Subject: Mars rover kit for our construction range

Hello,

We make small metal and plastic hardware and sell construction kits under our own label. For next year we want a solar-winged Mars rover: an unpowered desk model that buyers bolt together themselves. It should have six wheels, a two-eyed mast, a rod antenna, a dish and a front arm with a tool, and dark solar panels should show between bright metal. We plan 30,000 kits a year and can pay for tools where the volume carries them.

It has to belong to our range: holes at 10 mm pitch, M4 screws, and only the 2.5 mm hex key and 7 mm spanner that we already pack. Owners like to add parts from other kits, so leave spare fixing points. A good evening's build is 150 to 250 pieces, fasteners included.

The finished model must fit a display bay 180 x 180 mm and 115 mm high, with the arm in any position, and weigh no more than 250 g. It lives indoors and is handled a lot, so fingerprints must not rust it.

It should roll freely when pushed on a desk, and stay on its wheels on a board tilted 20 degrees sideways. The arm must set its tool down on the desk at least 30 mm ahead of the front wheels. The dish should lean 40 degrees to either side of upright. Whatever is posed by hand must stay put, and still do so after 500 moves, with a touch of the key now and then. Please also tell us where the model may safely be lifted.

Our aim is 12 euros a kit ex works, packed, with the tools spread over two years.

Regards,
Product manager, construction kits

---

**1. What the model has to carry**

Nothing is driven, so the loads are the model's own weight and the builder's hands. I allow 240 g, or 2.4 N.

- The worst case for a leg is the whole weight on one front wheel.
- The worst case for a pivot is the arm held straight out.
- The worst case for the frame is a finger at the head or a wing tip.

The cost aim and the 10 mm pitch point the same way: few shapes, each used often.

**2. One layer thickness for everything flat**

Strips, brackets and deck are 0.8 mm DC01 steel, with 4.3 mm holes for M4. Strips are 9.6 mm wide, so two lie side by side on the pitch. Panels and washers are also 0.8 mm. Every lap is then a whole number of layers, and a washer fills any gap.

Empty holes stay open for the owner's additions.

**3. Swept wings on a square grid**

The deck plate is a trapezoid. Its corner holes lie 5 mm from the centreline at the nose and 30 mm at the rear, 60 mm apart along the edge. The edge therefore takes seven holes at exact pitch and leans asin(25/60) = 24.6 degrees. Each wing continues that leaning grid.

A one-piece pierced wing would save assembly, but it needs a wide press tool and leaves little to build. I use open frames instead: an 11-hole inner spar, a 9-hole outer spar and a 3-hole rib.

The diagonals at the wing's front and tip join holes √(10² + 20²) = 22.4 mm apart, which no plain strip fits. A three-hole strip whose last hole is a slot, reaching 20 to 24 mm, does.

**4. Panels in plastic**

The five panels are black PP. In steel they would weigh about 47 g instead of 5 g and take the model to some 282 g, over the limit. PP is also black right through and needs no paint.

Two steel-rule dies cut both sizes (3 x 5 and 3 x 7 holes). That costs less than moulds and serves the 12 euros.

Screws through panels get 0.25 N m, about 310 N. Between two strips the PP carries about 5 MPa. Under a bare nut it carries 310/22 = 14 MPa, so it may creep and need retightening. A washer under each of these nine nuts would bring that to about 6 MPa; the washers, and longer screws for them, are still to be added.

**5. Six wheels that need no adjusting**

Rocker suspension would add pivots that a flat desk never uses. Each wheel hangs on a fixed leg with one screw at the rail.

- **Front legs:** 24 mm long, sloping 36 degrees below level. The full weight on one wheel turns the leg with 2.4 x 19.5 = 47 N mm. A screw at 0.5 N m clamps with about 625 N, and one face then holds 625 x 0.15 x 2.9 = 270 N mm.
- **Track:** cross members 31 mm wide put the tread centres 41.3 mm apart. With the centre of mass about 33 mm up, the model tips at atan(20.65/33) = 32 degrees. Rails on a 13.2 mm bracket would tip at 19.6 degrees, short of the target.
- **Axle:** a plain screw would leave the builder to set the play. My axle bolt has a 5.5 mm journal, 5.9 mm long, whose shoulder is drawn tight against a washer and the leg. The hub is 5.6 mm long and keeps 0.3 mm of play. The washer bridges the leg's slot and keeps the rim at least 0.4 mm off the leg.

**6. Mast from strips already in the box**

A six-hole mast would need its own die. A 5-hole strip with a 2-hole neck behind it reaches the same eye height, 92 mm. Angle brackets make the foot and carry the hood.

**7. An arm that reaches the desk**

The shoulder sits 21.5 mm up. With the tool upright, one 23 mm link and the 14 mm wrist link would set it down only 24 mm ahead of the front wheels. Two 23 mm links set it down about 47 mm ahead.

Perforated strips would be cheaper links. I choose 4 mm steel rods in black ABS rod ends so that the arm looks different from the frame, and accept one more mould. Flats at both ends of a rod keep its two pivots parallel. Six small ribs in each socket crush by 0.04 mm and grip the rod, to save glue. Over the tolerances, though, the crush runs from 0.003 to 0.078 mm, and the loosest rod is hardly held: the ribs must stand higher or the socket's tolerance shrink. I estimate a push of about 50 N.

**8. Pivots that stay where they are put**

Each pivot is clamped with about 125 N. One face drags with 125 x 0.15 x 2.9 = 54 N mm, so two hold about 110 N mm. The straight arm asks about 7.

The moving link also drags the nut with that 54 N mm, and a bare thread undoes at about 24. Shoulder, elbow, turret, hood and dish therefore get screws with a nylon locking patch. The wrist has a second nut.

**9. How the pieces are made**

- **Strips and brackets:** progressive dies; brackets are bent in the same tool. Nickel plating is there to keep fingerprints from rusting them. All are tumbled except the long 11-hole strip, which is brushed.
- **Deck plate and dish:** compound dies, holes and outline in one stroke.
- **Wheels, eyes, rod ends, tool sleeve:** moulded in black ABS, with draft. The wheel's tread is crowned so that it parts at the middle. The rod end needs a slide for its socket.
- **Axle bolts, arm rods, antenna:** cold headed from C10C wire, zinc plated. Bolt and antenna threads are rolled.
- **Bought:** 58 ISO 7380 screws, 67 ISO 4035 thin nuts, 15 washers. They fit the key and spanner already packed.

There are no cables or hoses.

**10. Order of assembly**

1. Stand the deck screws on their heads in a nest, the antenna's inside its bracket, and drop the layers over them, face down. Run on the nuts, the dish foot's first, while there is room for the spanner. The kit has no nest yet; the pack's tray could be shaped as one.
2. Turn the deck over. Add the rails, then the front cross member with the upper arm on it.
3. Fit the legs, then each wheel with its bolt and washer.
4. Build the mast, eyes and hood.
5. Fit the dish and antenna.
6. Add the forearm, wrist link and tool.
7. Set all six wheels on the desk before the last turn of the leg screws.

For service, every screw comes out with the same key. Worn pivots are taken up with it and the spanner; at the wrist the second nut is loosened first.

**11. Check against the brief**

- **Range and tools:** met, but for the missing nest. 10 mm pitch, M4, 2.5 mm key, 7 mm spanner, 12 spare holes in the deck plate alone.
- **Pieces:** met, 214 (150 to 250).
- **Bay (180 x 180 x 115 mm):** met. 151 mm wide and 101 mm high; 149 mm long as posed, about 157 mm with arm and tool straight out. Even straight up, the arm would end at 96 mm.
- **Mass:** to be tested. A sum by volume gives about 240 g, close to the limit of 250 g; the program's 220 g is an earlier estimate. The added washers and doubled pieces bring about 9 g more, and second leg screws with their nuts would bring 8 g, so weight must come out elsewhere: a deck plate in aluminium would save about 10 g.
- **Sideways tilt:** met by calculation, 32 degrees against 20.
- **Tool on the desk:** met, about 47 mm ahead with the tool upright, against 30.
- **Dish:** met, 50 degrees to one side and 82 to the other, against 40.
- **Poses stay put:** met by calculation, about 110 N mm against the 7 that the arm asks.
- **Free rolling, 500 moves:** to be tested, as is the push fit of the rods once ribs or tolerance are changed.
- **Rust:** all steel is plated, but the thickness must still be set; to be tested in handling.
- **Cost:** not costed. Shared strips, die-cut panels and standard fasteners serve it. Pieces, packing and the tools, spread over 60,000 kits, must be priced before release.
- **Lifting:** by the deck or chassis only.

That last answer comes from the main weakness, the single 0.8 mm layers. A fore-and-aft push of 2 N at the eyes acts 52.6 mm above the slot in the mast's foot: 105 N mm over 0.57 mm³ is about 185 MPa, near yield for DC01. I estimate that 3 N at a wing tip bends the two short ties at its root. Both points stay open: the ties and the mast's foot must be doubled, at more mass and cost, and the sums redone.

The hood turns only 7 degrees each way. The legs hold by friction, so a hard knock can shift a wheel: a front one gives way to an upward push of 270/19.5 = 14 N. Each leg needs a second screw or a stop at the rail, not drawn so far.

design.py (build123d, millimetres) builds the pieces and their assembly, and ends with product, the parts list, where each made piece names the folder of its shop programs. Its other words: bodies: what moves as one, the first standing still; joins: how the copies of a body hold; joints: a tree, each at 0 in the pose drawn; rolls: how it runs on the floor; order: each copy with the way it comes from, and how far; show: about six seconds of the product at work; along: threaded on before the wire is fixed; yearly: how many are made in a year; spec: the ratings, loads, sizes and flows of such a product; drives: what moves each axis; tools: tool points with their payload; tolerances: datums, sizes and fits that matter, by piece.

FILE: design.py
"""Mars rover: an unpowered desk model, bolted together from a metal construction kit. It drives toward -y."""
from collections import namedtuple
from math import asin, cos, degrees, radians, sin, sqrt, tan

from build123d import *


# The kit's system
PITCH = 10
T = 0.8  # every strip, bracket, panel and washer is one layer thick
WIDTH = 9.6
HOLE = 4.3  # clearance for M4
SLOT = 4  # a screw's travel in a strip's slot
BEND_R = 0.6
LEAD_IN = 0.3
DRAFT = 1

# Brackets: all distances run from the outside of the bend
EAR_END = 9  # the far end of an ear's slot
WIDE_U, WIDE_U_SLOT = 31, 5.2
ANGLE_HOLE, ANGLE_SLOT = 6.2, 6.4
NARROW_U = 13.2
NARROW_U_HOLE = 5.6
COLLAR, COLLAR_BEND, COLLAR_HOLE = 12, 60, 5.4

# Plates
NOSE_HALF, DECK_HALF = 5, 30  # the deck plate's corner holes, to each side
DECK_SIDE = 6 * PITCH
DECK_REAR = 4 * PITCH
DECK_EDGE = 4.6  # outside the corner holes: it leaves 0.3 to the wing panels
SWEEP = degrees(asin((DECK_HALF - NOSE_HALF) / DECK_SIDE))
NOSE_Y = DECK_REAR - DECK_SIDE * cos(radians(SWEEP))
PANEL_ROWS, PANEL_EDGE, PANEL_CORNER, PANEL_HOLE = 3, 5.1, 2.5, 4.2
DISH_D = 20

# Mouldings
BORE = 4.25  # turns or slips on an M4 screw
WHEEL_D, WHEEL_W, WHEEL_CROWN, WHEEL_EDGE = 15, 6, 0.3, 0.6
RECESS_D, RECESS_DEPTH, RECESS_R = 10.4, 1.7, 0.3
HUB_D = 7.6
WHEEL_BORE, HUB_SINK = 5.7, 0.4  # the hub ends short of the back, against a washer that keeps the rim off the leg
EYE_D, EYE_L, EYE_R = 10, 3.2, 1.8
SLEEVE_D, SLEEVE_L = 6.4, 5.5
BOSS_D, BOSS_L, BOSS_R = 8, 6.8, 0.4
SOCKET_D, SOCKET_END, SOCKET_R = 6.2, 7.5, 0.2

# Rods
ROD_D, ROD_L = 4, 16
ROD_FLATS, ROD_FLATS_L = 3.4, 3  # in line at both ends: they set the two pivots of a link parallel
ANTENNA_D, ANTENNA_L, ANTENNA_THREAD = 3.55, 40, 7  # the shank has the size that M4 is rolled from

# A rod is pushed into its socket by hand, with about 50 N. Six narrow ribs, two of them on the flats, are crushed and grip it;
# the bore between them stands just clear of the plated rod, and backs the ribs when the link is bent
SOCKET_DEPTH, SOCKET_BORE = 4, ROD_D + 0.05
SOCKET_FLATS, SOCKET_FLATS_L = ROD_FLATS + 0.15, ROD_FLATS_L - 0.3
RIBS, RIB_CRUSH, RIB_LAND, RIB_R = 6, 0.04, 0.05, 0.2  # each is the blunted tip of a triangle
ROD_BAND, SOCKET_BAND = 0.05, 0.1  # tolerances, evenly about each size, across flats and ribs too

# Bought fasteners: ISO 7380 M4, ISO 4035 M4, ISO 7089 M4
SCREWS = (5, 6, 8, 10, 12, 16)
THREAD_D, THREAD_PITCH, TIP = 4, 0.7, 0.45
HEAD_D, HEAD_H, HEAD_RIM, HEAD_EDGE, HEAD_TOP, KEY, KEY_DEPTH = 7.6, 2.2, 0.5, 0.2, 3.6, 2.5, 1.4
HEAD_R = 2.8
NUT_AF, NUT_H, NUT_CHAMFER, NUT_SINK = 7, 2, 0.4, 0.2
WASHER_D = 9

# Axle bolt: one nut draws its shoulder tight against washer and leg, and the wheel turns on the smooth journal
AXLE_L = 12
END_PLAY = 0.3
JOURNAL_D, JOURNAL_L = WHEEL_BORE - 0.2, WHEEL_W - HUB_SINK + END_PLAY
RUN_OUT = 1.5 * THREAD_PITCH  # the thread ends inside the leg

# Chassis
AXLE_Z = WHEEL_D / 2
LEG, FRONT_LEG = PITCH + SLOT, 2 * PITCH + SLOT
RAIL_Z = AXLE_Z + LEG
RAIL_X = WIDE_U / 2
LEG_X = RAIL_X + T
ROOT_Y, MIDDLE_Y, REAR_Y = PITCH, 5 * PITCH, 7 * PITCH
FRONT_Y = ROOT_Y - sqrt(FRONT_LEG**2 - LEG**2)
CROSS_Y = (3 * PITCH, 6 * PITCH)  # the cross members under the deck
BUMPER_Y = ROOT_Y - 6.5  # face of the front cross member: a spanner fits behind it
DECK_Z = RAIL_Z + EAR_END + T  # underside of the deck plate: layer 0
TAIL_Y, TAIL_HALF = 7 * PITCH, 2 * PITCH
TAIL_PANEL_Y = DECK_REAR + PITCH  # its front row of holes lies under the deck plate

# Mast, antenna and dish
MAST_Y = -ANGLE_HOLE - T  # its front face
MAST_Z = DECK_Z + 2 * T + EAR_END  # its lowest hole
EYE_Z = MAST_Z + 5 * PITCH
HOOD_Y, HOOD_Z = MAST_Y + 2 * T + ANGLE_SLOT, EYE_Z + ANGLE_HOLE + T
ANTENNA_Z = DECK_Z + 2 * T + NARROW_U  # top of its bracket
DISH_LEAN = 24

# Arm: each link's rise above level, and the tool's lean from plumb
ARM_LINK = ROD_L + 2 * (SOCKET_END - SOCKET_DEPTH)
SHOULDER_OUT = 7.8  # in its bracket's slot
UPPER_RISE, FORE_RISE, LINK_RISE, TOOL_LEAN = 6, 24, 12, 28

# Each pivot turns until two pieces meet, or the arm meets the table.
RANGES = {"shoulder": (-54, 15), "elbow": (-60, 72), "wrist": (-116, 131), "turret": (-72, 220), "hood": (-7, 7), "dish": (-74, 58)}

X, Y, Z = Vector(1, 0, 0), Vector(0, 1, 0), Vector(0, 0, 1)


def setback(angle):
    """From the outside corner of a bend to where its radius ends."""
    return (BEND_R + T) * tan(radians(angle / 2))


def strip(holes, slot=0):
    """A flat strip along x from its first hole; the last hole may run on as a slot."""
    span = (holes - 1) * PITCH + slot
    with BuildPart() as part:
        with BuildSketch():
            with Locations((span / 2, 0)):
                SlotCenterToCenter(span, WIDTH)
            with GridLocations(PITCH, 0, holes, 1, align=(Align.MIN, Align.CENTER)):
                Circle(HOLE / 2, mode=Mode.SUBTRACT)
            if slot:
                with Locations((span - slot / 2, 0)):
                    SlotCenterToCenter(slot, HOLE, mode=Mode.SUBTRACT)
        extrude(amount=T)
    return part.part


# half: from the base's middle hole to the bend; ear: first and last place of a screw in the ear
Bracket = namedtuple("Bracket", "half holes ears angle ear")
ANGLE_BRACKET = Bracket(ANGLE_HOLE, 1, 1, 90, (ANGLE_SLOT, EAR_END))
NARROW_U_BRACKET = Bracket(NARROW_U / 2, 1, 2, 90, (NARROW_U_HOLE, NARROW_U_HOLE))
WIDE_U_BRACKET = Bracket(WIDE_U / 2, 3, 2, 90, (WIDE_U_SLOT, EAR_END))
MAST_COLLAR = Bracket(COLLAR / 2, 1, 2, COLLAR_BEND, (COLLAR_HOLE, COLLAR_HOLE))


def bracket(b):
    """A strip along y whose end, or both ends, are bent up into round-ended ears."""
    flat = b.half - setback(b.angle)
    near, far = (s - setback(b.angle) for s in b.ear)
    way = Y.rotate(Axis.X, b.angle)
    root = Plane(Y * b.half + way * setback(b.angle), x_dir=X, z_dir=X.cross(way))
    with BuildPart() as part:
        with BuildSketch():  # base
            Rectangle(WIDTH, flat, align=(Align.CENTER, Align.MIN))
            if b.ears == 1:
                Circle(WIDTH / 2)
        extrude(amount=T)
        with BuildSketch(Plane((0, flat, T / 2), x_dir=X, z_dir=Y)):  # bend
            Rectangle(WIDTH, T)
        revolve(axis=Axis((0, flat, BEND_R + T), X), revolution_arc=b.angle)
        with BuildSketch(root):  # ear
            Rectangle(WIDTH, far, align=(Align.CENTER, Align.MIN))
            with Locations((0, far)):
                Circle(WIDTH / 2)
            Rectangle(WIDTH, WIDTH, align=(Align.CENTER, Align.MAX), mode=Mode.SUBTRACT)
            with Locations((0, (near + far) / 2)):
                if far > near:
                    SlotCenterToCenter(far - near, HOLE, rotation=90, mode=Mode.SUBTRACT)
                else:
                    Circle(HOLE / 2, mode=Mode.SUBTRACT)
        extrude(amount=T)
        if b.ears == 2:
            mirror(about=Plane.XZ)
        with GridLocations(0, PITCH, 1, b.holes):
            Hole(HOLE / 2, depth=2 * T)
    return part.part


def panel(holes):
    """A glossy black solar panel along x, from the first hole of its middle row."""
    span = (holes - 1) * PITCH
    with BuildPart() as part:
        with BuildSketch():
            with Locations((span / 2, 0)):
                RectangleRounded(span + 2 * PANEL_EDGE, (PANEL_ROWS - 1) * PITCH + 2 * PANEL_EDGE, PANEL_CORNER)
                with GridLocations(PITCH, PITCH, holes, PANEL_ROWS):
                    Circle(PANEL_HOLE / 2, mode=Mode.SUBTRACT)
        extrude(amount=T)
    return part.part


def make_strip_2():
    return strip(2)


def make_strip_3():
    return strip(3)


def make_strip_5():
    return strip(5)


def make_strip_7():
    return strip(7)


def make_strip_8():
    return strip(8)


def make_strip_9():
    return strip(9)


def make_strip_11():
    return strip(11)


def make_slotted_strip_2():
    return strip(2, SLOT)


def make_slotted_strip_3():
    return strip(3, SLOT)


def make_slotted_strip_4():
    return strip(4, SLOT)


def make_angle_bracket():
    return bracket(ANGLE_BRACKET)


def make_narrow_u_bracket():
    return bracket(NARROW_U_BRACKET)


def make_wide_u_bracket():
    return bracket(WIDE_U_BRACKET)


def make_mast_collar():
    return bracket(MAST_COLLAR)


def make_short_panel():
    return panel(5)


def make_long_panel():
    return panel(7)


def grid(side, along, out):
    """A hole of a wing's swept grid, in pitches: back along the deck's edge, and outward from it."""
    s, c = sin(radians(SWEEP)), cos(radians(SWEEP))
    return (side * (NOSE_HALF + PITCH * (along * s + out * c)), NOSE_Y + PITCH * (along * c - out * s))


RIGHT, LEFT = SIDES = (-1, 1)
DECK_CORNERS = [grid(LEFT, 0, 0), grid(LEFT, 6, 0), grid(RIGHT, 6, 0), grid(RIGHT, 0, 0)]
DECK_HOLES = [
    *(grid(side, k, 0) for side in SIDES for k in range(7)),
    *((0, k * PITCH) for k in range(5)),
    *((side * i * PITCH, k * PITCH) for side in SIDES for i, k in ((1, 3), (1, 4), (2, 4))),
]


def make_deck_plate():
    with BuildPart() as part:
        with BuildSketch():
            Polygon(*DECK_CORNERS, align=None)
            offset(amount=DECK_EDGE)
            with Locations(*DECK_HOLES):
                Circle(HOLE / 2, mode=Mode.SUBTRACT)
        extrude(amount=T)
    return part.part


def make_dish():
    with BuildPart() as part:
        with BuildSketch():
            Circle(DISH_D / 2)
            Circle(HOLE / 2, mode=Mode.SUBTRACT)
        extrude(amount=T)
    return part.part


def make_wheel():
    """Its back is z = 0. The crowned tread parts at its middle."""
    bore, hub, recess, edge = WHEEL_BORE / 2, HUB_D / 2, RECESS_D / 2, WHEEL_D / 2 - WHEEL_CROWN
    lean, floor = RECESS_DEPTH * tan(radians(3 * DRAFT)), WHEEL_W - RECESS_DEPTH
    with BuildPart() as part:
        with BuildSketch(Plane.XZ) as section:
            with BuildLine():
                Polyline((edge, WHEEL_W), (recess, WHEEL_W), (recess - lean, floor), (hub + lean, floor), (hub, WHEEL_W), (bore, WHEEL_W), (bore, HUB_SINK),
                         (hub, HUB_SINK), (hub + lean, RECESS_DEPTH), (recess - lean, RECESS_DEPTH), (recess, 0), (edge, 0))
                ThreePointArc((edge, 0), (WHEEL_D / 2, WHEEL_W / 2), (edge, WHEEL_W))
            make_face()
            fillet(section.vertices().group_by(Axis.X)[-1], WHEEL_EDGE)
            fillet(section.vertices().filter_by_position(Axis.X, hub + lean / 2, recess + lean), RECESS_R)
            chamfer(section.vertices().group_by(Axis.X)[0], LEAD_IN)
        revolve(axis=Axis.Z)
    return part.part


def bush(outside, length, nose):
    """A ring on z = 0 that an M4 screw clamps, drafted toward its rounded nose."""
    with BuildPart() as part:
        Cone(outside / 2, outside / 2 - length * tan(radians(DRAFT)), length, align=(Align.CENTER, Align.CENTER, Align.MIN))
        if nose:
            fillet(part.edges().sort_by(Axis.Z)[-1], nose)
        with Locations((0, 0, length)):
            CounterSinkHole(BORE / 2, BORE / 2 + LEAD_IN, counter_sink_angle=90)
    return part.part


def make_eye():
    return bush(EYE_D, EYE_L, EYE_R)


def make_tool_sleeve():
    return bush(SLEEVE_D, SLEEVE_L, 0)


def crush_ribs(across, count):
    """The section of the ribs that grip a rod of that size, the first of them on y."""
    land = across / 2 - RIB_CRUSH
    with BuildSketch() as ribs:
        with PolarLocations(land + RIB_R - RIB_LAND * cos(radians(30)), count, start_angle=90):
            RegularPolygon(RIB_R, 3, rotation=180)
        Circle(land, mode=Mode.SUBTRACT)
    return ribs.sketch


def make_rod_end():
    """The pivot is z, the rod's socket points along x."""
    floor = Plane.YZ.offset(SOCKET_END - SOCKET_DEPTH)
    with BuildPart() as part:
        with BuildSketch():  # boss
            Circle(BOSS_D / 2)
        extrude(amount=BOSS_L / 2, both=True, taper=DRAFT)
        fillet(part.faces().filter_by(Plane.XY).edges(), BOSS_R)
        with BuildSketch(Plane.YZ):  # socket
            Circle(SOCKET_D / 2)
        extrude(amount=SOCKET_END)
        fillet(part.faces().sort_by(Axis.X)[-1].edges(), SOCKET_R)
        Hole(BORE / 2)
        chamfer(part.edges().filter_by(GeomType.CIRCLE).filter_by(lambda e: abs(e.radius - BORE / 2) < 0.01), LEAD_IN)
        with BuildSketch(floor):  # ribbed bore
            Circle(SOCKET_BORE / 2)
            add(crush_ribs(ROD_D, RIBS), mode=Mode.SUBTRACT)
        extrude(amount=SOCKET_DEPTH, mode=Mode.SUBTRACT)
        with Locations(Plane.YZ.offset(SOCKET_END)):  # lead-in, over the ribs too
            CounterSinkHole(ROD_FLATS / 2, SOCKET_BORE / 2 + LEAD_IN, SOCKET_DEPTH - SOCKET_FLATS_L, 90)
        with BuildSketch(floor):  # flats, each with its rib
            Circle(SOCKET_BORE / 2 + RIB_R)
            Rectangle(SOCKET_D, SOCKET_FLATS, mode=Mode.SUBTRACT)
            add(crush_ribs(ROD_FLATS, 2))
        extrude(amount=SOCKET_FLATS_L)
    return part.part


def make_arm_rod():
    with BuildPart() as part:
        Cylinder(ROD_D / 2, ROD_L, align=(Align.CENTER, Align.CENTER, Align.MIN))
        chamfer(part.edges().filter_by(GeomType.CIRCLE), TIP)
        with BuildSketch(Plane.XY, Plane.XY.offset(ROD_L - ROD_FLATS_L)):  # flats
            Circle(ROD_D)
            Rectangle(ROD_FLATS, 2 * ROD_D, mode=Mode.SUBTRACT)
        extrude(amount=ROD_FLATS_L, mode=Mode.SUBTRACT)
    return part.part


def make_antenna():
    with BuildPart() as part:
        Cylinder(ANTENNA_D / 2, ANTENNA_L, align=(Align.CENTER, Align.CENTER, Align.MIN))
        Cylinder(THREAD_D / 2, ANTENNA_THREAD, align=(Align.CENTER, Align.CENTER, Align.MIN))  # M4
        ends = part.edges().filter_by(GeomType.CIRCLE).sort_by(Axis.Z)
        fillet(ends[-1], LEAD_IN)
        chamfer(part.edges().filter_by(GeomType.CIRCLE).sort_by(Axis.Z)[0], TIP)
    return part.part


def button_head(shank):
    """The kit's socket head on z = 0, over a shank that is given from its tip upward."""
    rim, top = HEAD_D / 2, HEAD_TOP / 2
    with BuildPart() as part:
        with BuildSketch(Plane.XZ) as section:
            with BuildLine():
                Polyline((top, HEAD_H), (0, HEAD_H), *shank, (rim, 0), (rim, HEAD_RIM))
                RadiusArc((top, HEAD_H), (rim, HEAD_RIM), HEAD_R)
            make_face()
            fillet(section.vertices().group_by(Axis.X)[-1].sort_by(Axis.Y)[0], HEAD_EDGE)
        revolve(axis=Axis.Z)
        with BuildSketch(Plane.XY.offset(HEAD_H)):
            RegularPolygon(KEY / 2, 6, major_radius=False)
        extrude(amount=-KEY_DEPTH, mode=Mode.SUBTRACT)
    return part.part


def make_screw(length):
    r = THREAD_D / 2
    return button_head([(0, -length), (r - TIP, -length), (r, TIP - length), (r, 0)])


def make_axle_bolt():
    r, journal = THREAD_D / 2, JOURNAL_D / 2
    return button_head([(0, -AXLE_L), (r - TIP, -AXLE_L), (r, TIP - AXLE_L), (r, -JOURNAL_L), (journal, -JOURNAL_L), (journal, 0)])


def make_nut():
    bore, flat, corner = THREAD_D / 2, NUT_AF / 2, NUT_AF / 2 + 1.5 * NUT_CHAMFER
    with BuildPart() as part:
        with BuildSketch():
            RegularPolygon(flat, 6, major_radius=False)
        extrude(amount=NUT_H)
        with BuildSketch(Plane.XZ) as section:
            Polygon((bore, 0), (flat - 0.05, 0), (corner, NUT_CHAMFER), (corner, NUT_H - NUT_CHAMFER), (flat - 0.05, NUT_H), (bore, NUT_H), align=None)
            chamfer(section.vertices().group_by(Axis.X)[0], NUT_SINK)
        revolve(axis=Axis.Z, mode=Mode.INTERSECT)
    return part.part


def make_washer():
    with BuildPart() as part:
        with BuildSketch():
            Circle(WASHER_D / 2)
            Circle(HOLE / 2, mode=Mode.SUBTRACT)
        extrude(amount=T)
    return part.part


# ---- Where the pieces lie


def place(at, x, z):
    """A piece's origin, its x and its z."""
    return Plane(at, x_dir=x, z_dir=z).location


def bracket_at(at, y, z):
    """A bracket's middle hole, the way along its base to the bend, and the way its ears point."""
    return place(at, y.cross(z), z)


def layer(spot, n):
    """A spot of the deck on the underside of layer n; layer 0 is the deck plate."""
    return Vector(*spot, DECK_Z + n * T)


def on_deck(first, toward, n):
    return place(layer(first, n), layer(toward, n) - layer(first, n), Z)


def on_wing(side, first, toward, n):
    return on_deck(grid(side, *first), grid(side, *toward), n)


def forward(rise):
    return (-Y).rotate(Axis.X, -rise)


DISH_WAY = Z.rotate(Axis.Y, DISH_LEAN)
DISH_PIVOT = Vector(PITCH, CROSS_Y[0] - ANGLE_HOLE, DECK_Z + T + EAR_END)
DISH_CENTRE = DISH_PIVOT + DISH_WAY * LEG - Y * T
UPPER, FORE, LINK, TOOL_FRONT = forward(UPPER_RISE), forward(FORE_RISE), forward(LINK_RISE), forward(TOOL_LEAN)
TOOL_UP = Z.rotate(Axis.X, -TOOL_LEAN)
SHOULDER = Vector(ANGLE_HOLE - T - BOSS_L / 2, BUMPER_Y - SHOULDER_OUT, RAIL_Z)  # the middle of each boss
ELBOW = SHOULDER + UPPER * ARM_LINK
FORE_ROOT = ELBOW - X * BOSS_L
WRIST = FORE_ROOT + FORE * ARM_LINK
TURRET = WRIST + LINK * LEG - X * (BOSS_L / 2)  # between the link and the U bracket
TOOL = TURRET + X * (NARROW_U / 2) - TOOL_UP * NARROW_U_HOLE  # under the U bracket
AXLES = {"front": FRONT_Y, "middle": MIDDLE_Y, "rear": REAR_Y}
HAND = {RIGHT: "right", LEFT: "left"}
WHEEL_X = LEG_X + 2 * T + END_PLAY / 2 - HUB_SINK

# A screw with its nut. at: under the head; out: the way the head looks; grip: from head to nut; corner: of the nut
Bolt = namedtuple("Bolt", "at out grip length corner kind", defaults=["Screw"])


def shortest(grip):
    """Its full thread runs right through the nut's."""
    return min(n for n in SCREWS if n - TIP >= grip + NUT_H - NUT_SINK)


def pivot_bolt(at, out, grip, corner, length=None):
    """A pivot with a single nut. The link drags that nut with 54 N mm, and a bare thread would undo at 24.
    A nylon patch from the screw's second turn on adds 50 or more, so the faces slip and the nut stays"""
    return Bolt(at, out, grip, length or shortest(grip), corner, "Patch screw")


def deck_bolt(spot, top, bottom):
    """Down through the layers from top to bottom."""
    grip = (top + 1 - bottom) * T
    return Bolt(layer(spot, top + 1), Z, grip, shortest(grip), Y)


def mast_bolt(x, z, ahead, layers):
    """Backward through the mast's face, from so far ahead of it."""
    grip = ahead + layers * T
    return Bolt(Vector(x, MAST_Y - ahead, z), -Y, grip, shortest(grip), X)


def rail_bolt(side, y, outer, inner):
    """Inward through a rail, with so many layers outside and inside it."""
    return Bolt(Vector(side * (LEG_X + outer * T), y, RAIL_Z), X * side, (outer + 1 + inner) * T, 5, Z)


WING_BOLTS = {  # place on the wing's grid, top and bottom layer
    "nose": ((0, 0), 1, 0), "front tie in": ((1, 0), 1, -1), "rear tie in": ((3, 0), 1, -2), "tail root": ((6, 0), 2, 0),
    "front in": ((0, 1), 2, 1), "front tie out": ((1, 1), 1, -1), "rear tie out": ((3, 1), 1, -2), "rib in": ((5, 1), 2, -1),
    "tip in": ((10, 1), 2, 1), "front out": ((1, 3), 2, 0), "rib out": ((5, 3), 2, -1), "tip out": ((9, 3), 2, -1),
}
AXLE_GRIP = JOURNAL_L + 2 * T
# Tightened to 0.5 N m, or to 0.25 through a panel: 5 MPa on the panel at the ties, where it lies between two strips
DECK_BOLTS = {
    **{(side, name): deck_bolt(grid(side, *spot), top, bottom) for side in SIDES for name, (spot, top, bottom) in WING_BOLTS.items()},
    **{(side, "tail corner"): deck_bolt((side * TAIL_HALF, TAIL_Y), 2, 0) for side in SIDES},
    "mast foot": deck_bolt((0, 0), 2, 0),
    "spine front": deck_bolt((0, PITCH), 1, 0),
    "antenna foot": deck_bolt((0, CROSS_Y[0]), 2, -2),
    "dish foot": deck_bolt((PITCH, CROSS_Y[0]), 1, -2),
    "spine middle": deck_bolt((0, DECK_REAR), 1, -1),
    "spine cross": deck_bolt((0, CROSS_Y[1]), 1, -2),
    "spine tail": deck_bolt((0, TAIL_Y), 1, 0),
}
BOLTS = {
    **DECK_BOLTS,
    **{(side, "cross", y): rail_bolt(side, y, 0, 1) for side in SIDES for y in CROSS_Y},
    **{(side, "front leg"): rail_bolt(side, ROOT_Y, 1, 1) for side in SIDES},
    **{(side, f"{axle} leg"): rail_bolt(side, AXLES[axle], 1, 0) for side in SIDES for axle in ("middle", "rear")},
    **{(side, f"{axle} axle"): Bolt(Vector(side * (LEG_X + AXLE_GRIP), y, AXLE_Z), X * side, AXLE_GRIP, AXLE_L, Z, "Axle bolt")
       for side in SIDES for axle, y in AXLES.items()},
    "mast": mast_bolt(0, MAST_Z, 0, 2),
    "collar": mast_bolt(0, MAST_Z + PITCH, T, 1),
    "neck": mast_bolt(0, EYE_Z - PITCH, 0, 2),
    "face": mast_bolt(0, EYE_Z, 0, 3),
    **{(side, "eye"): mast_bolt(side * PITCH, EYE_Z, EYE_L, 1) for side in SIDES},
    "hood": pivot_bolt(Vector(0, HOOD_Y, HOOD_Z), Z, 2 * T, X),
    "dish pivot": pivot_bolt(DISH_PIVOT - Y * T, -Y, 2 * T, X),
    "dish": Bolt(DISH_CENTRE - Y * T, -Y, 2 * T, 5, X),
    "arm foot": Bolt(Vector(0, BUMPER_Y - T, RAIL_Z), -Y, 2 * T, 5, X),
    "shoulder": pivot_bolt(SHOULDER + X * (BOSS_L / 2 + T), X, BOSS_L + T, Y, 12),
    "elbow": pivot_bolt(ELBOW + X * (BOSS_L / 2), X, 2 * BOSS_L, Y),
    "wrist": Bolt(WRIST - X * (BOSS_L / 2 + T), -X, BOSS_L + T, 12, FORE),
    "turret": pivot_bolt(TURRET - X * T, -X, 2 * T, TOOL_FRONT),
    "tool": Bolt(TOOL - TOOL_UP * (SLEEVE_L + T), -TOOL_UP, SLEEVE_L + 2 * T, 10, TOOL_FRONT),
}
NUTS = {
    **{name: place(b.at - b.out * b.grip, b.corner, -b.out) for name, b in BOLTS.items()},
    "wrist lock": place(WRIST + X * (BOSS_L / 2 + NUT_H), FORE, X),  # keeps the wrist's friction as it is set
    "antenna top": place((0, CROSS_Y[0], ANTENNA_Z), X, Z),
    "antenna bottom": place((0, CROSS_Y[0], ANTENNA_Z - T), X, -Z),
}
PACKING = {  # washers that fill a lap that is one layer short
    **{(side, "rear tie in"): layer(grid(side, 3, 0), -1) for side in SIDES},
    **{(side, "tip out"): layer(grid(side, 9, 3), 0) for side in SIDES},
    **{(side, "tail corner"): layer((side * TAIL_HALF, TAIL_Y), 1) for side in SIDES},
    "antenna foot": layer((0, CROSS_Y[0]), -1),
    "dish foot": layer((PITCH, CROSS_Y[0]), -1),
    "spine cross": layer((0, CROSS_Y[1]), 0),
}
WASHERS = {
    **{name: Pos(at) for name, at in PACKING.items()},
    **{(side, f"{axle} axle"): place((side * (LEG_X + T), y, AXLE_Z), Z, X * side) for side in SIDES for axle, y in AXLES.items()},  # over the leg's slot
}


def piece_of(b):
    return b.kind if b.kind == "Axle bolt" else f"{b.kind} M4x{b.length}"


def bolts(piece, shape):
    return [place(b.at, b.corner, b.out) * shape for b in BOLTS.values() if piece_of(b) == piece]


def leg_at(side, root, y):
    return place((side * LEG_X, root, RAIL_Z), (0, y - root, -LEG), X * side)


# ---- Parts list and order of assembly


def made(name, material, finish, **more):
    return {name: {"folder": name.lower().replace(" ", "_"), "material": material, "finish": finish, **more}}


STAMPED = ["Deck plate", *(f"Strip {n}" for n in (2, 3, 5, 7, 8, 9, 11)), *(f"Slotted strip {n}" for n in (2, 3, 4)),
           "Angle bracket", "Narrow U bracket", "Wide U bracket", "Mast collar", "Dish"]
PIECES = {}
for name in STAMPED:
    PIECES |= made(name, "steel DC01", "nickel")
for name in ("Short panel", "Long panel"):
    PIECES |= made(name, "PP", "black plastic")
for name in ("Wheel", "Eye", "Rod end", "Tool sleeve"):
    PIECES |= made(name, "ABS", "black plastic")
PIECES |= made("Arm rod", "cold-heading steel C10C", "zinc steel")
PIECES |= made("Antenna", "cold-heading steel C10C", "zinc steel", threads=[{"male": True, "d": THREAD_D, "pitch": THREAD_PITCH, "from": [0, 0, 0], "to": [0, 0, ANTENNA_THREAD]}])
PIECES |= made("Axle bolt", "cold-heading steel C10C", "zinc steel",
               threads=[{"male": True, "d": THREAD_D, "pitch": THREAD_PITCH, "from": [0, 0, -JOURNAL_L - RUN_OUT], "to": [0, 0, -AXLE_L]}])
for kind, extra in (("Screw", ""), ("Patch screw", " with nylon locking patch, DIN 267-28")):
    PIECES |= {piece_of(b): {"bought": f"ISO7380 M4x{b.length}{extra}", "finish": "zinc steel"} for b in BOLTS.values() if b.kind == kind}
PIECES |= {"Nut": {"bought": "ISO4035 M4", "finish": "zinc steel"}, "Washer": {"bought": "ISO7089 M4", "finish": "zinc steel"}}


def screw_of(name):
    piece = piece_of(BOLTS[name])
    return f"{piece}-{[n for n, b in BOLTS.items() if piece_of(b) == piece].index(name) + 1}"


def nut_of(name):
    return f"Nut-{list(NUTS).index(name) + 1}"


def washers(*names):
    return [f"Washer-{list(WASHERS).index(name) + 1}" for name in names]


def copies(piece, *numbers):
    return [f"{piece}-{n}" for n in numbers]


def both(*names):
    return [(side, name) for name in names for side in SIDES]


def put(names, way, travel=20):
    return {"put": names, "from": way, "travel": travel}


def run_nut(name):
    b = BOLTS[name]
    return put([nut_of(name)], -b.out, b.length - b.grip + 0.5)


def fasten(*names):
    """Each screw goes in, and its nut goes on."""
    return [step for name in names for step in (put([screw_of(name)], BOLTS[name].out, BOLTS[name].length + 1), run_nut(name))]


def fasten_into_nut(name, way):
    """Where there is no room behind the nut, it is slid in from the side and the screw runs into it."""
    return [put([nut_of(name)], way, 12), put([screw_of(name)], BOLTS[name].out, BOLTS[name].length + 1)]


def group(name, first, *steps):
    return {"group": name, "steps": [{"put": [first]}, *steps]}


WHEELS = {(side, axle): f"Wheel-{k + 1}" for k, (side, axle) in enumerate((side, axle) for side in SIDES for axle in AXLES)}


def wheel_name(side, axle):
    return f"{HAND[side]} {axle} wheel"


def threaded_on(name, *pieces):
    """The pieces are slipped on the screw first, so that one hand holds them all."""
    b = BOLTS[name]
    return group(f"{screw_of(name)} stack", screw_of(name), *(put([piece], -b.out, b.length + 1) for piece in pieces))


def bring(name):
    b = BOLTS[name]
    return put([f"@{screw_of(name)} stack"], b.out, b.length + 1)


def mount(name, *pieces):
    """A screw brings its pieces with it, and its nut goes on."""
    return [threaded_on(name, *pieces), bring(name), run_nut(name)]


LEGS = {(RIGHT, "front"): "Slotted strip 3-5", (RIGHT, "middle"): "Slotted strip 2-1", (RIGHT, "rear"): "Slotted strip 2-2",
        (LEFT, "front"): "Slotted strip 3-6", (LEFT, "middle"): "Slotted strip 2-3", (LEFT, "rear"): "Slotted strip 2-4"}

ORDER = [
    # The deck is built face down. Its screws stand on their heads in a nest, each piece and washer drops over its screws
    # and lies there by its weight, layer on layer, and the nuts are run down last.
    {"put": [screw_of(name) for name in DECK_BOLTS if name != "antenna foot"]},
    group("antenna foot", "Narrow U bracket-1", {"put": [screw_of("antenna foot")], "path": [Z * (BOLTS["antenna foot"].length + 0.5), X * -15]}),
    put(["@antenna foot"], -Z, 30),  # a pin of the nest bears this screw through the bracket's top hole
    put(["Angle bracket-1", *copies("Slotted strip 3", 1, 2, 3, 4), *copies("Strip 3", 1, 2), *copies("Slotted strip 4", 1, 2)], -Z, 30),  # layer 2
    put(["Strip 8-1", "Angle bracket-3", *copies("Strip 7", 1, 2), *copies("Strip 11", 1, 2), *copies("Strip 9", 1, 2), *washers(*both("tail corner"))], -Z, 30),  # layer 1
    put(["Deck plate-1"], -Z), put(["Strip 5-1", *copies("Short panel", 1, 2), *washers("spine cross", *both("tip out"))], -Z),  # layer 0
    put([*copies("Strip 2", 1, 2), *copies("Long panel", 1, 2), "Short panel-3", *washers("antenna foot", "dish foot", *both("rear tie in"))], -Z),  # layer -1
    put([*copies("Strip 2", 3, 4), *copies("Wide U bracket", 1, 2)], -Z),  # layer -2
    run_nut("dish foot"), *(run_nut(name) for name in DECK_BOLTS if name != "dish foot"),  # the first needs its neighbour's room for the spanner
    # Rails, and the front cross member with the upper arm
    *(step for side, rail in zip(SIDES, copies("Strip 7", 3, 4)) for step in (put([rail], X * side), *fasten(*((side, "cross", y) for y in CROSS_Y)))),
    group("upper arm", "Rod end-1", put(["Arm rod-1"], UPPER), put(["Rod end-2"], UPPER)),
    group("front", "Wide U bracket-3", put(["Angle bracket-4"], -Y), *fasten("arm foot"), put(["@upper arm"], -Y), *fasten("shoulder")),
    put(["@front"], -Z, 30),
    # Legs and wheels
    *(step for (side, axle), leg in LEGS.items() for step in mount((side, f"{axle} leg"), leg)),
    *(step for (side, axle), wheel in WHEELS.items() for step in mount((side, f"{axle} axle"), wheel, *washers((side, f"{axle} axle")))),
    # Mast and head
    put(["Strip 5-2"], -Y), *fasten("mast"), put(["Mast collar-1"], -Y), *fasten("collar"),
    put(["Strip 2-5"], Y), *fasten("neck"), threaded_on("face", "Strip 3-3"), bring("face"), put(["Angle bracket-2"], Y), run_nut("face"),
    *mount((RIGHT, "eye"), "Eye-1"), *mount((LEFT, "eye"), "Eye-2"), put(["Wide U bracket-4"], Z), *fasten_into_nut("hood", Y),
    # Dish and antenna
    put(["Slotted strip 2-5"], Z), *fasten("dish pivot"), put(["Dish-1"], -Y), *fasten("dish"),
    group("antenna", "Antenna-1", put([nut_of("antenna top")], -Z, 10)), put([nut_of("antenna bottom")], Y, 12), put(["@antenna"], Z, 10),
    # Forearm, wrist and turret
    group("forearm", "Rod end-3", put(["Arm rod-2"], FORE), put(["Rod end-4"], FORE)), put(["@forearm"], -Y), *fasten("elbow"),
    put(["Slotted strip 2-6"], -X), *fasten("wrist"), put([nut_of("wrist lock")], X, 4), put(["Narrow U bracket-2"], -Y), *fasten("turret"),
    threaded_on("tool", "Tool sleeve-1", "Angle bracket-5"), put([nut_of("tool")], TOOL_FRONT, 12), bring("tool"),
]


def bolted(*names):
    return [copy for name in names for copy in (screw_of(name), nut_of(name))]


def pivot(name, on, moves, at, axis, pair, **more):
    """Clamped once, with about 125 N, and then posed by hand: it slips at about 110 N mm either way, and the arm's weight asks 7.
    Its patch or lock nut keeps the setting; wear is taken up with the key."""
    return {"name": name, "type": "hinge", "on": on, "moves": moves, "at": at, "axis": axis, "range": RANGES[name], "holds_by": pair, **more}


if __name__ == "__main__":
    strip_2, strip_3, strip_5, strip_7, strip_9, strip_11 = make_strip_2(), make_strip_3(), make_strip_5(), make_strip_7(), make_strip_9(), make_strip_11()
    slotted_2, slotted_3, slotted_4 = make_slotted_strip_2(), make_slotted_strip_3(), make_slotted_strip_4()
    angle, narrow_u, wide_u = make_angle_bracket(), make_narrow_u_bracket(), make_wide_u_bracket()
    short_panel, long_panel = make_short_panel(), make_long_panel()
    wheel, eye, rod_end, arm_rod, nut, washer = make_wheel(), make_eye(), make_rod_end(), make_arm_rod(), make_nut(), make_washer()
    assembly = Compound(children=[
        Pos(0, 0, DECK_Z) * make_deck_plate(),  # Deck plate-1
        on_deck((0, 0), (0, TAIL_Y), 1) * make_strip_8(),  # Strip 8-1
        *[on_wing(side, (0, 0), (6, 0), 1) * strip_7 for side in SIDES],  # Strip 7
        *[on_wing(side, (0, 1), (10, 1), 1) * strip_11 for side in SIDES],  # Strip 11
        *[on_wing(side, (1, 3), (9, 3), 1) * strip_9 for side in SIDES],  # Strip 9
        *[on_wing(side, (0, 1), (1, 3), 2) * slotted_3 for side in SIDES],  # Slotted strip 3
        on_wing(RIGHT, (9, 3), (10, 1), 2) * slotted_3,  # Slotted strip 3-3
        on_wing(LEFT, (10, 1), (9, 3), 2) * slotted_3,  # Slotted strip 3-4
        *[on_wing(side, (5, 1), (5, 3), 2) * strip_3 for side in SIDES],  # Strip 3
        *[on_wing(side, (1, 2), (5, 2), 0) * short_panel for side in SIDES],  # Short panel
        *[on_wing(side, (3, 2), (9, 2), -1) * long_panel for side in SIDES],  # Long panel
        *[on_wing(side, (1, 0), (1, 1), -1) * strip_2 for side in SIDES],  # Strip 2
        *[on_wing(side, (3, 0), (3, 1), -2) * strip_2 for side in SIDES],  # Strip 2
        on_deck((-TAIL_HALF, TAIL_Y), (0, TAIL_Y), 0) * strip_5,  # Strip 5-1
        on_deck((-TAIL_HALF, TAIL_PANEL_Y), (0, TAIL_PANEL_Y), -1) * short_panel,  # Short panel-3
        *[on_deck((side * TAIL_HALF, TAIL_Y), grid(side, 6, 0), 2) * slotted_4 for side in SIDES],  # Slotted strip 4
        *[bracket_at(layer((0, y), -1), X, -Z) * wide_u for y in CROSS_Y],  # Wide U bracket
        bracket_at((0, BUMPER_Y, RAIL_Z), X, Y) * wide_u,  # Wide U bracket-3
        *[place((side * RAIL_X, ROOT_Y, RAIL_Z), Y, X * side) * strip_7 for side in SIDES],  # Strip 7
        *[leg_at(side, ROOT_Y, FRONT_Y) * slotted_3 for side in SIDES],  # Slotted strip 3
        *[leg_at(side, y, y) * slotted_2 for side in SIDES for y in (MIDDLE_Y, REAR_Y)],  # Slotted strip 2
        *[place((side * WHEEL_X, y, AXLE_Z), Z, X * side) * wheel for side in SIDES for y in AXLES.values()],  # Wheel
        bracket_at(layer((0, 0), 2), -Y, Z) * angle,  # Angle bracket-1
        place((0, MAST_Y, MAST_Z), Z, Y) * strip_5,  # Strip 5-2
        bracket_at((0, MAST_Y - T, MAST_Z + PITCH), X, Y) * make_mast_collar(),  # Mast collar-1
        place((0, MAST_Y + T, EYE_Z), -Z, Y) * strip_2,  # Strip 2-5
        place((-PITCH, MAST_Y, EYE_Z), X, Y) * strip_3,  # Strip 3-3
        *[place((side * PITCH, MAST_Y, EYE_Z), X, -Y) * eye for side in SIDES],  # Eye
        bracket_at((0, MAST_Y + 2 * T, EYE_Z), Z, Y) * angle,  # Angle bracket-2
        bracket_at((0, HOOD_Y, HOOD_Z), X, -Z) * wide_u,  # Wide U bracket-4
        bracket_at((0, CROSS_Y[0] - NARROW_U_HOLE, ANTENNA_Z - NARROW_U / 2), Z, Y) * narrow_u,  # Narrow U bracket-1
        Pos(0, CROSS_Y[0], ANTENNA_Z + NUT_H - ANTENNA_THREAD) * make_antenna(),  # Antenna-1
        bracket_at(layer((PITCH, CROSS_Y[0]), 1), -Y, Z) * angle,  # Angle bracket-3
        place(DISH_PIVOT, DISH_WAY, -Y) * slotted_2,  # Slotted strip 2-5
        place(DISH_CENTRE, X, -Y) * make_dish(),  # Dish-1
        bracket_at((0, BUMPER_Y, RAIL_Z), X, -Y) * angle,  # Angle bracket-4
        *[place(at, way, X) * rod_end for at, way in ((SHOULDER, UPPER), (ELBOW, -UPPER), (FORE_ROOT, FORE), (WRIST, -FORE))],  # Rod end
        *[place(at + way * (SOCKET_END - SOCKET_DEPTH), X, way) * arm_rod for at, way in ((SHOULDER, UPPER), (FORE_ROOT, FORE))],  # Arm rod
        place(TURRET, -LINK, -X) * slotted_2,  # Slotted strip 2-6
        bracket_at(TOOL, X, TOOL_UP) * narrow_u,  # Narrow U bracket-2
        bracket_at(TOOL - TOOL_UP * T, -TOOL_FRONT, TOOL_UP) * angle,  # Angle bracket-5
        place(TOOL - TOOL_UP * T, X, -TOOL_UP) * make_tool_sleeve(),  # Tool sleeve-1
        *bolts("Axle bolt", make_axle_bolt()),  # Axle bolt
        *bolts("Screw M4x5", make_screw(5)),  # Screw M4x5
        *bolts("Screw M4x6", make_screw(6)),  # Screw M4x6
        *bolts("Screw M4x8", make_screw(8)),  # Screw M4x8
        *bolts("Screw M4x10", make_screw(10)),  # Screw M4x10
        *bolts("Screw M4x12", make_screw(12)),  # Screw M4x12
        *bolts("Patch screw M4x5", make_screw(5)),  # Patch screw M4x5
        *bolts("Patch screw M4x12", make_screw(12)),  # Patch screw M4x12
        *bolts("Patch screw M4x16", make_screw(16)),  # Patch screw M4x16
        *[at * nut for at in NUTS.values()],  # Nut
        *[at * washer for at in WASHERS.values()],  # Washer
    ])

product = {
    "name": "Mars rover, metal construction kit",
    "yearly": 30000,
    "pieces": PIECES,
    "bodies": {
        "frame": ["Deck plate-1"],  # with the legs and all else that is screwed tight, though one screw lets a piece be reset
        **{wheel_name(*key): [copy] for key, copy in WHEELS.items()},
        "upper arm": ["Rod end-1", "Arm rod-1", "Rod end-2", *bolted("elbow")],
        "forearm": ["Rod end-3", "Arm rod-2", "Rod end-4"],
        "wrist link": ["Slotted strip 2-6", *bolted("wrist"), nut_of("wrist lock")],
        "turret": ["Narrow U bracket-2", "Angle bracket-5", "Tool sleeve-1", *bolted("turret", "tool")],
        "hood": ["Wide U bracket-4"],
        "dish": ["Slotted strip 2-5", "Dish-1", *bolted("dish")],
    },
    "joins": [[f"Arm rod-{(n + 1) // 2}", f"Rod end-{n}", "press"] for n in (1, 2, 3, 4)],
    "joints": [
        *({"name": wheel_name(side, axle), "type": "hinge", "on": "frame", "moves": wheel_name(side, axle), "at": [side * WHEEL_X, AXLES[axle], AXLE_Z], "axis": X} for side, axle in WHEELS),
        pivot("shoulder", "frame", "upper arm", SHOULDER, -X, ["Rod end-1", "Angle bracket-4"], after={"elbow": 50}),
        pivot("elbow", "upper arm", "forearm", ELBOW, -X, ["Rod end-3", "Rod end-2"], after={"shoulder": 15}),
        pivot("wrist", "forearm", "wrist link", WRIST, -X, ["Slotted strip 2-6", "Rod end-4"]),
        pivot("turret", "wrist link", "turret", TURRET, -X, ["Narrow U bracket-2", "Slotted strip 2-6"]),
        pivot("hood", "frame", "hood", BOLTS["hood"].at, Z, ["Wide U bracket-4", "Angle bracket-2"]),
        pivot("dish", "frame", "dish", DISH_PIVOT, Y, ["Slotted strip 2-5", "Angle bracket-3"]),
    ],
    "drives": [],  # the kit has no motor: it is pushed and posed by hand
    "tools": [{"on": "Tool sleeve-1", "at": BOLTS["tool"].at - TOOL_UP * HEAD_H, "payload_kg": 0}],  # the tool is a dummy
    "rolls": {"along": -Y, "wheels": [[wheel_name(*key), copy] for key, copy in WHEELS.items()]},
    "order": ORDER,
    "show": [
        {"move": {"roll": 70, "elbow": 35, "wrist": -50}, "seconds": 1.5},
        {"move": {"hood": 6, "dish": -60}, "seconds": 0.8},
        {"move": {"hood": -6, "shoulder": -26.5, "elbow": 15, "wrist": -15, "turret": -2}, "seconds": 1.2},
        {"move": {"shoulder": 10, "elbow": 20, "wrist": 30, "turret": 100, "dish": 20}, "seconds": 1.3},
        {"move": {"shoulder": 0, "elbow": 0, "wrist": 0, "turret": 0, "hood": 0, "dish": 0, "roll": 0}, "seconds": 1.4},
    ],
    "tolerances": {
        "Arm rod": {"features": [{"at": [ROD_D / 2, 0, ROD_L / 2], "size": [-ROD_BAND / 2, ROD_BAND / 2]}]},
        "Rod end": {"features": [{"at": [SOCKET_END - SOCKET_DEPTH / 4, SOCKET_BORE / 2, 0], "size": [-SOCKET_BAND / 2, SOCKET_BAND / 2]}]},
    },
    "spec": {"size": [155, 150, 105], "grams": 220},
}
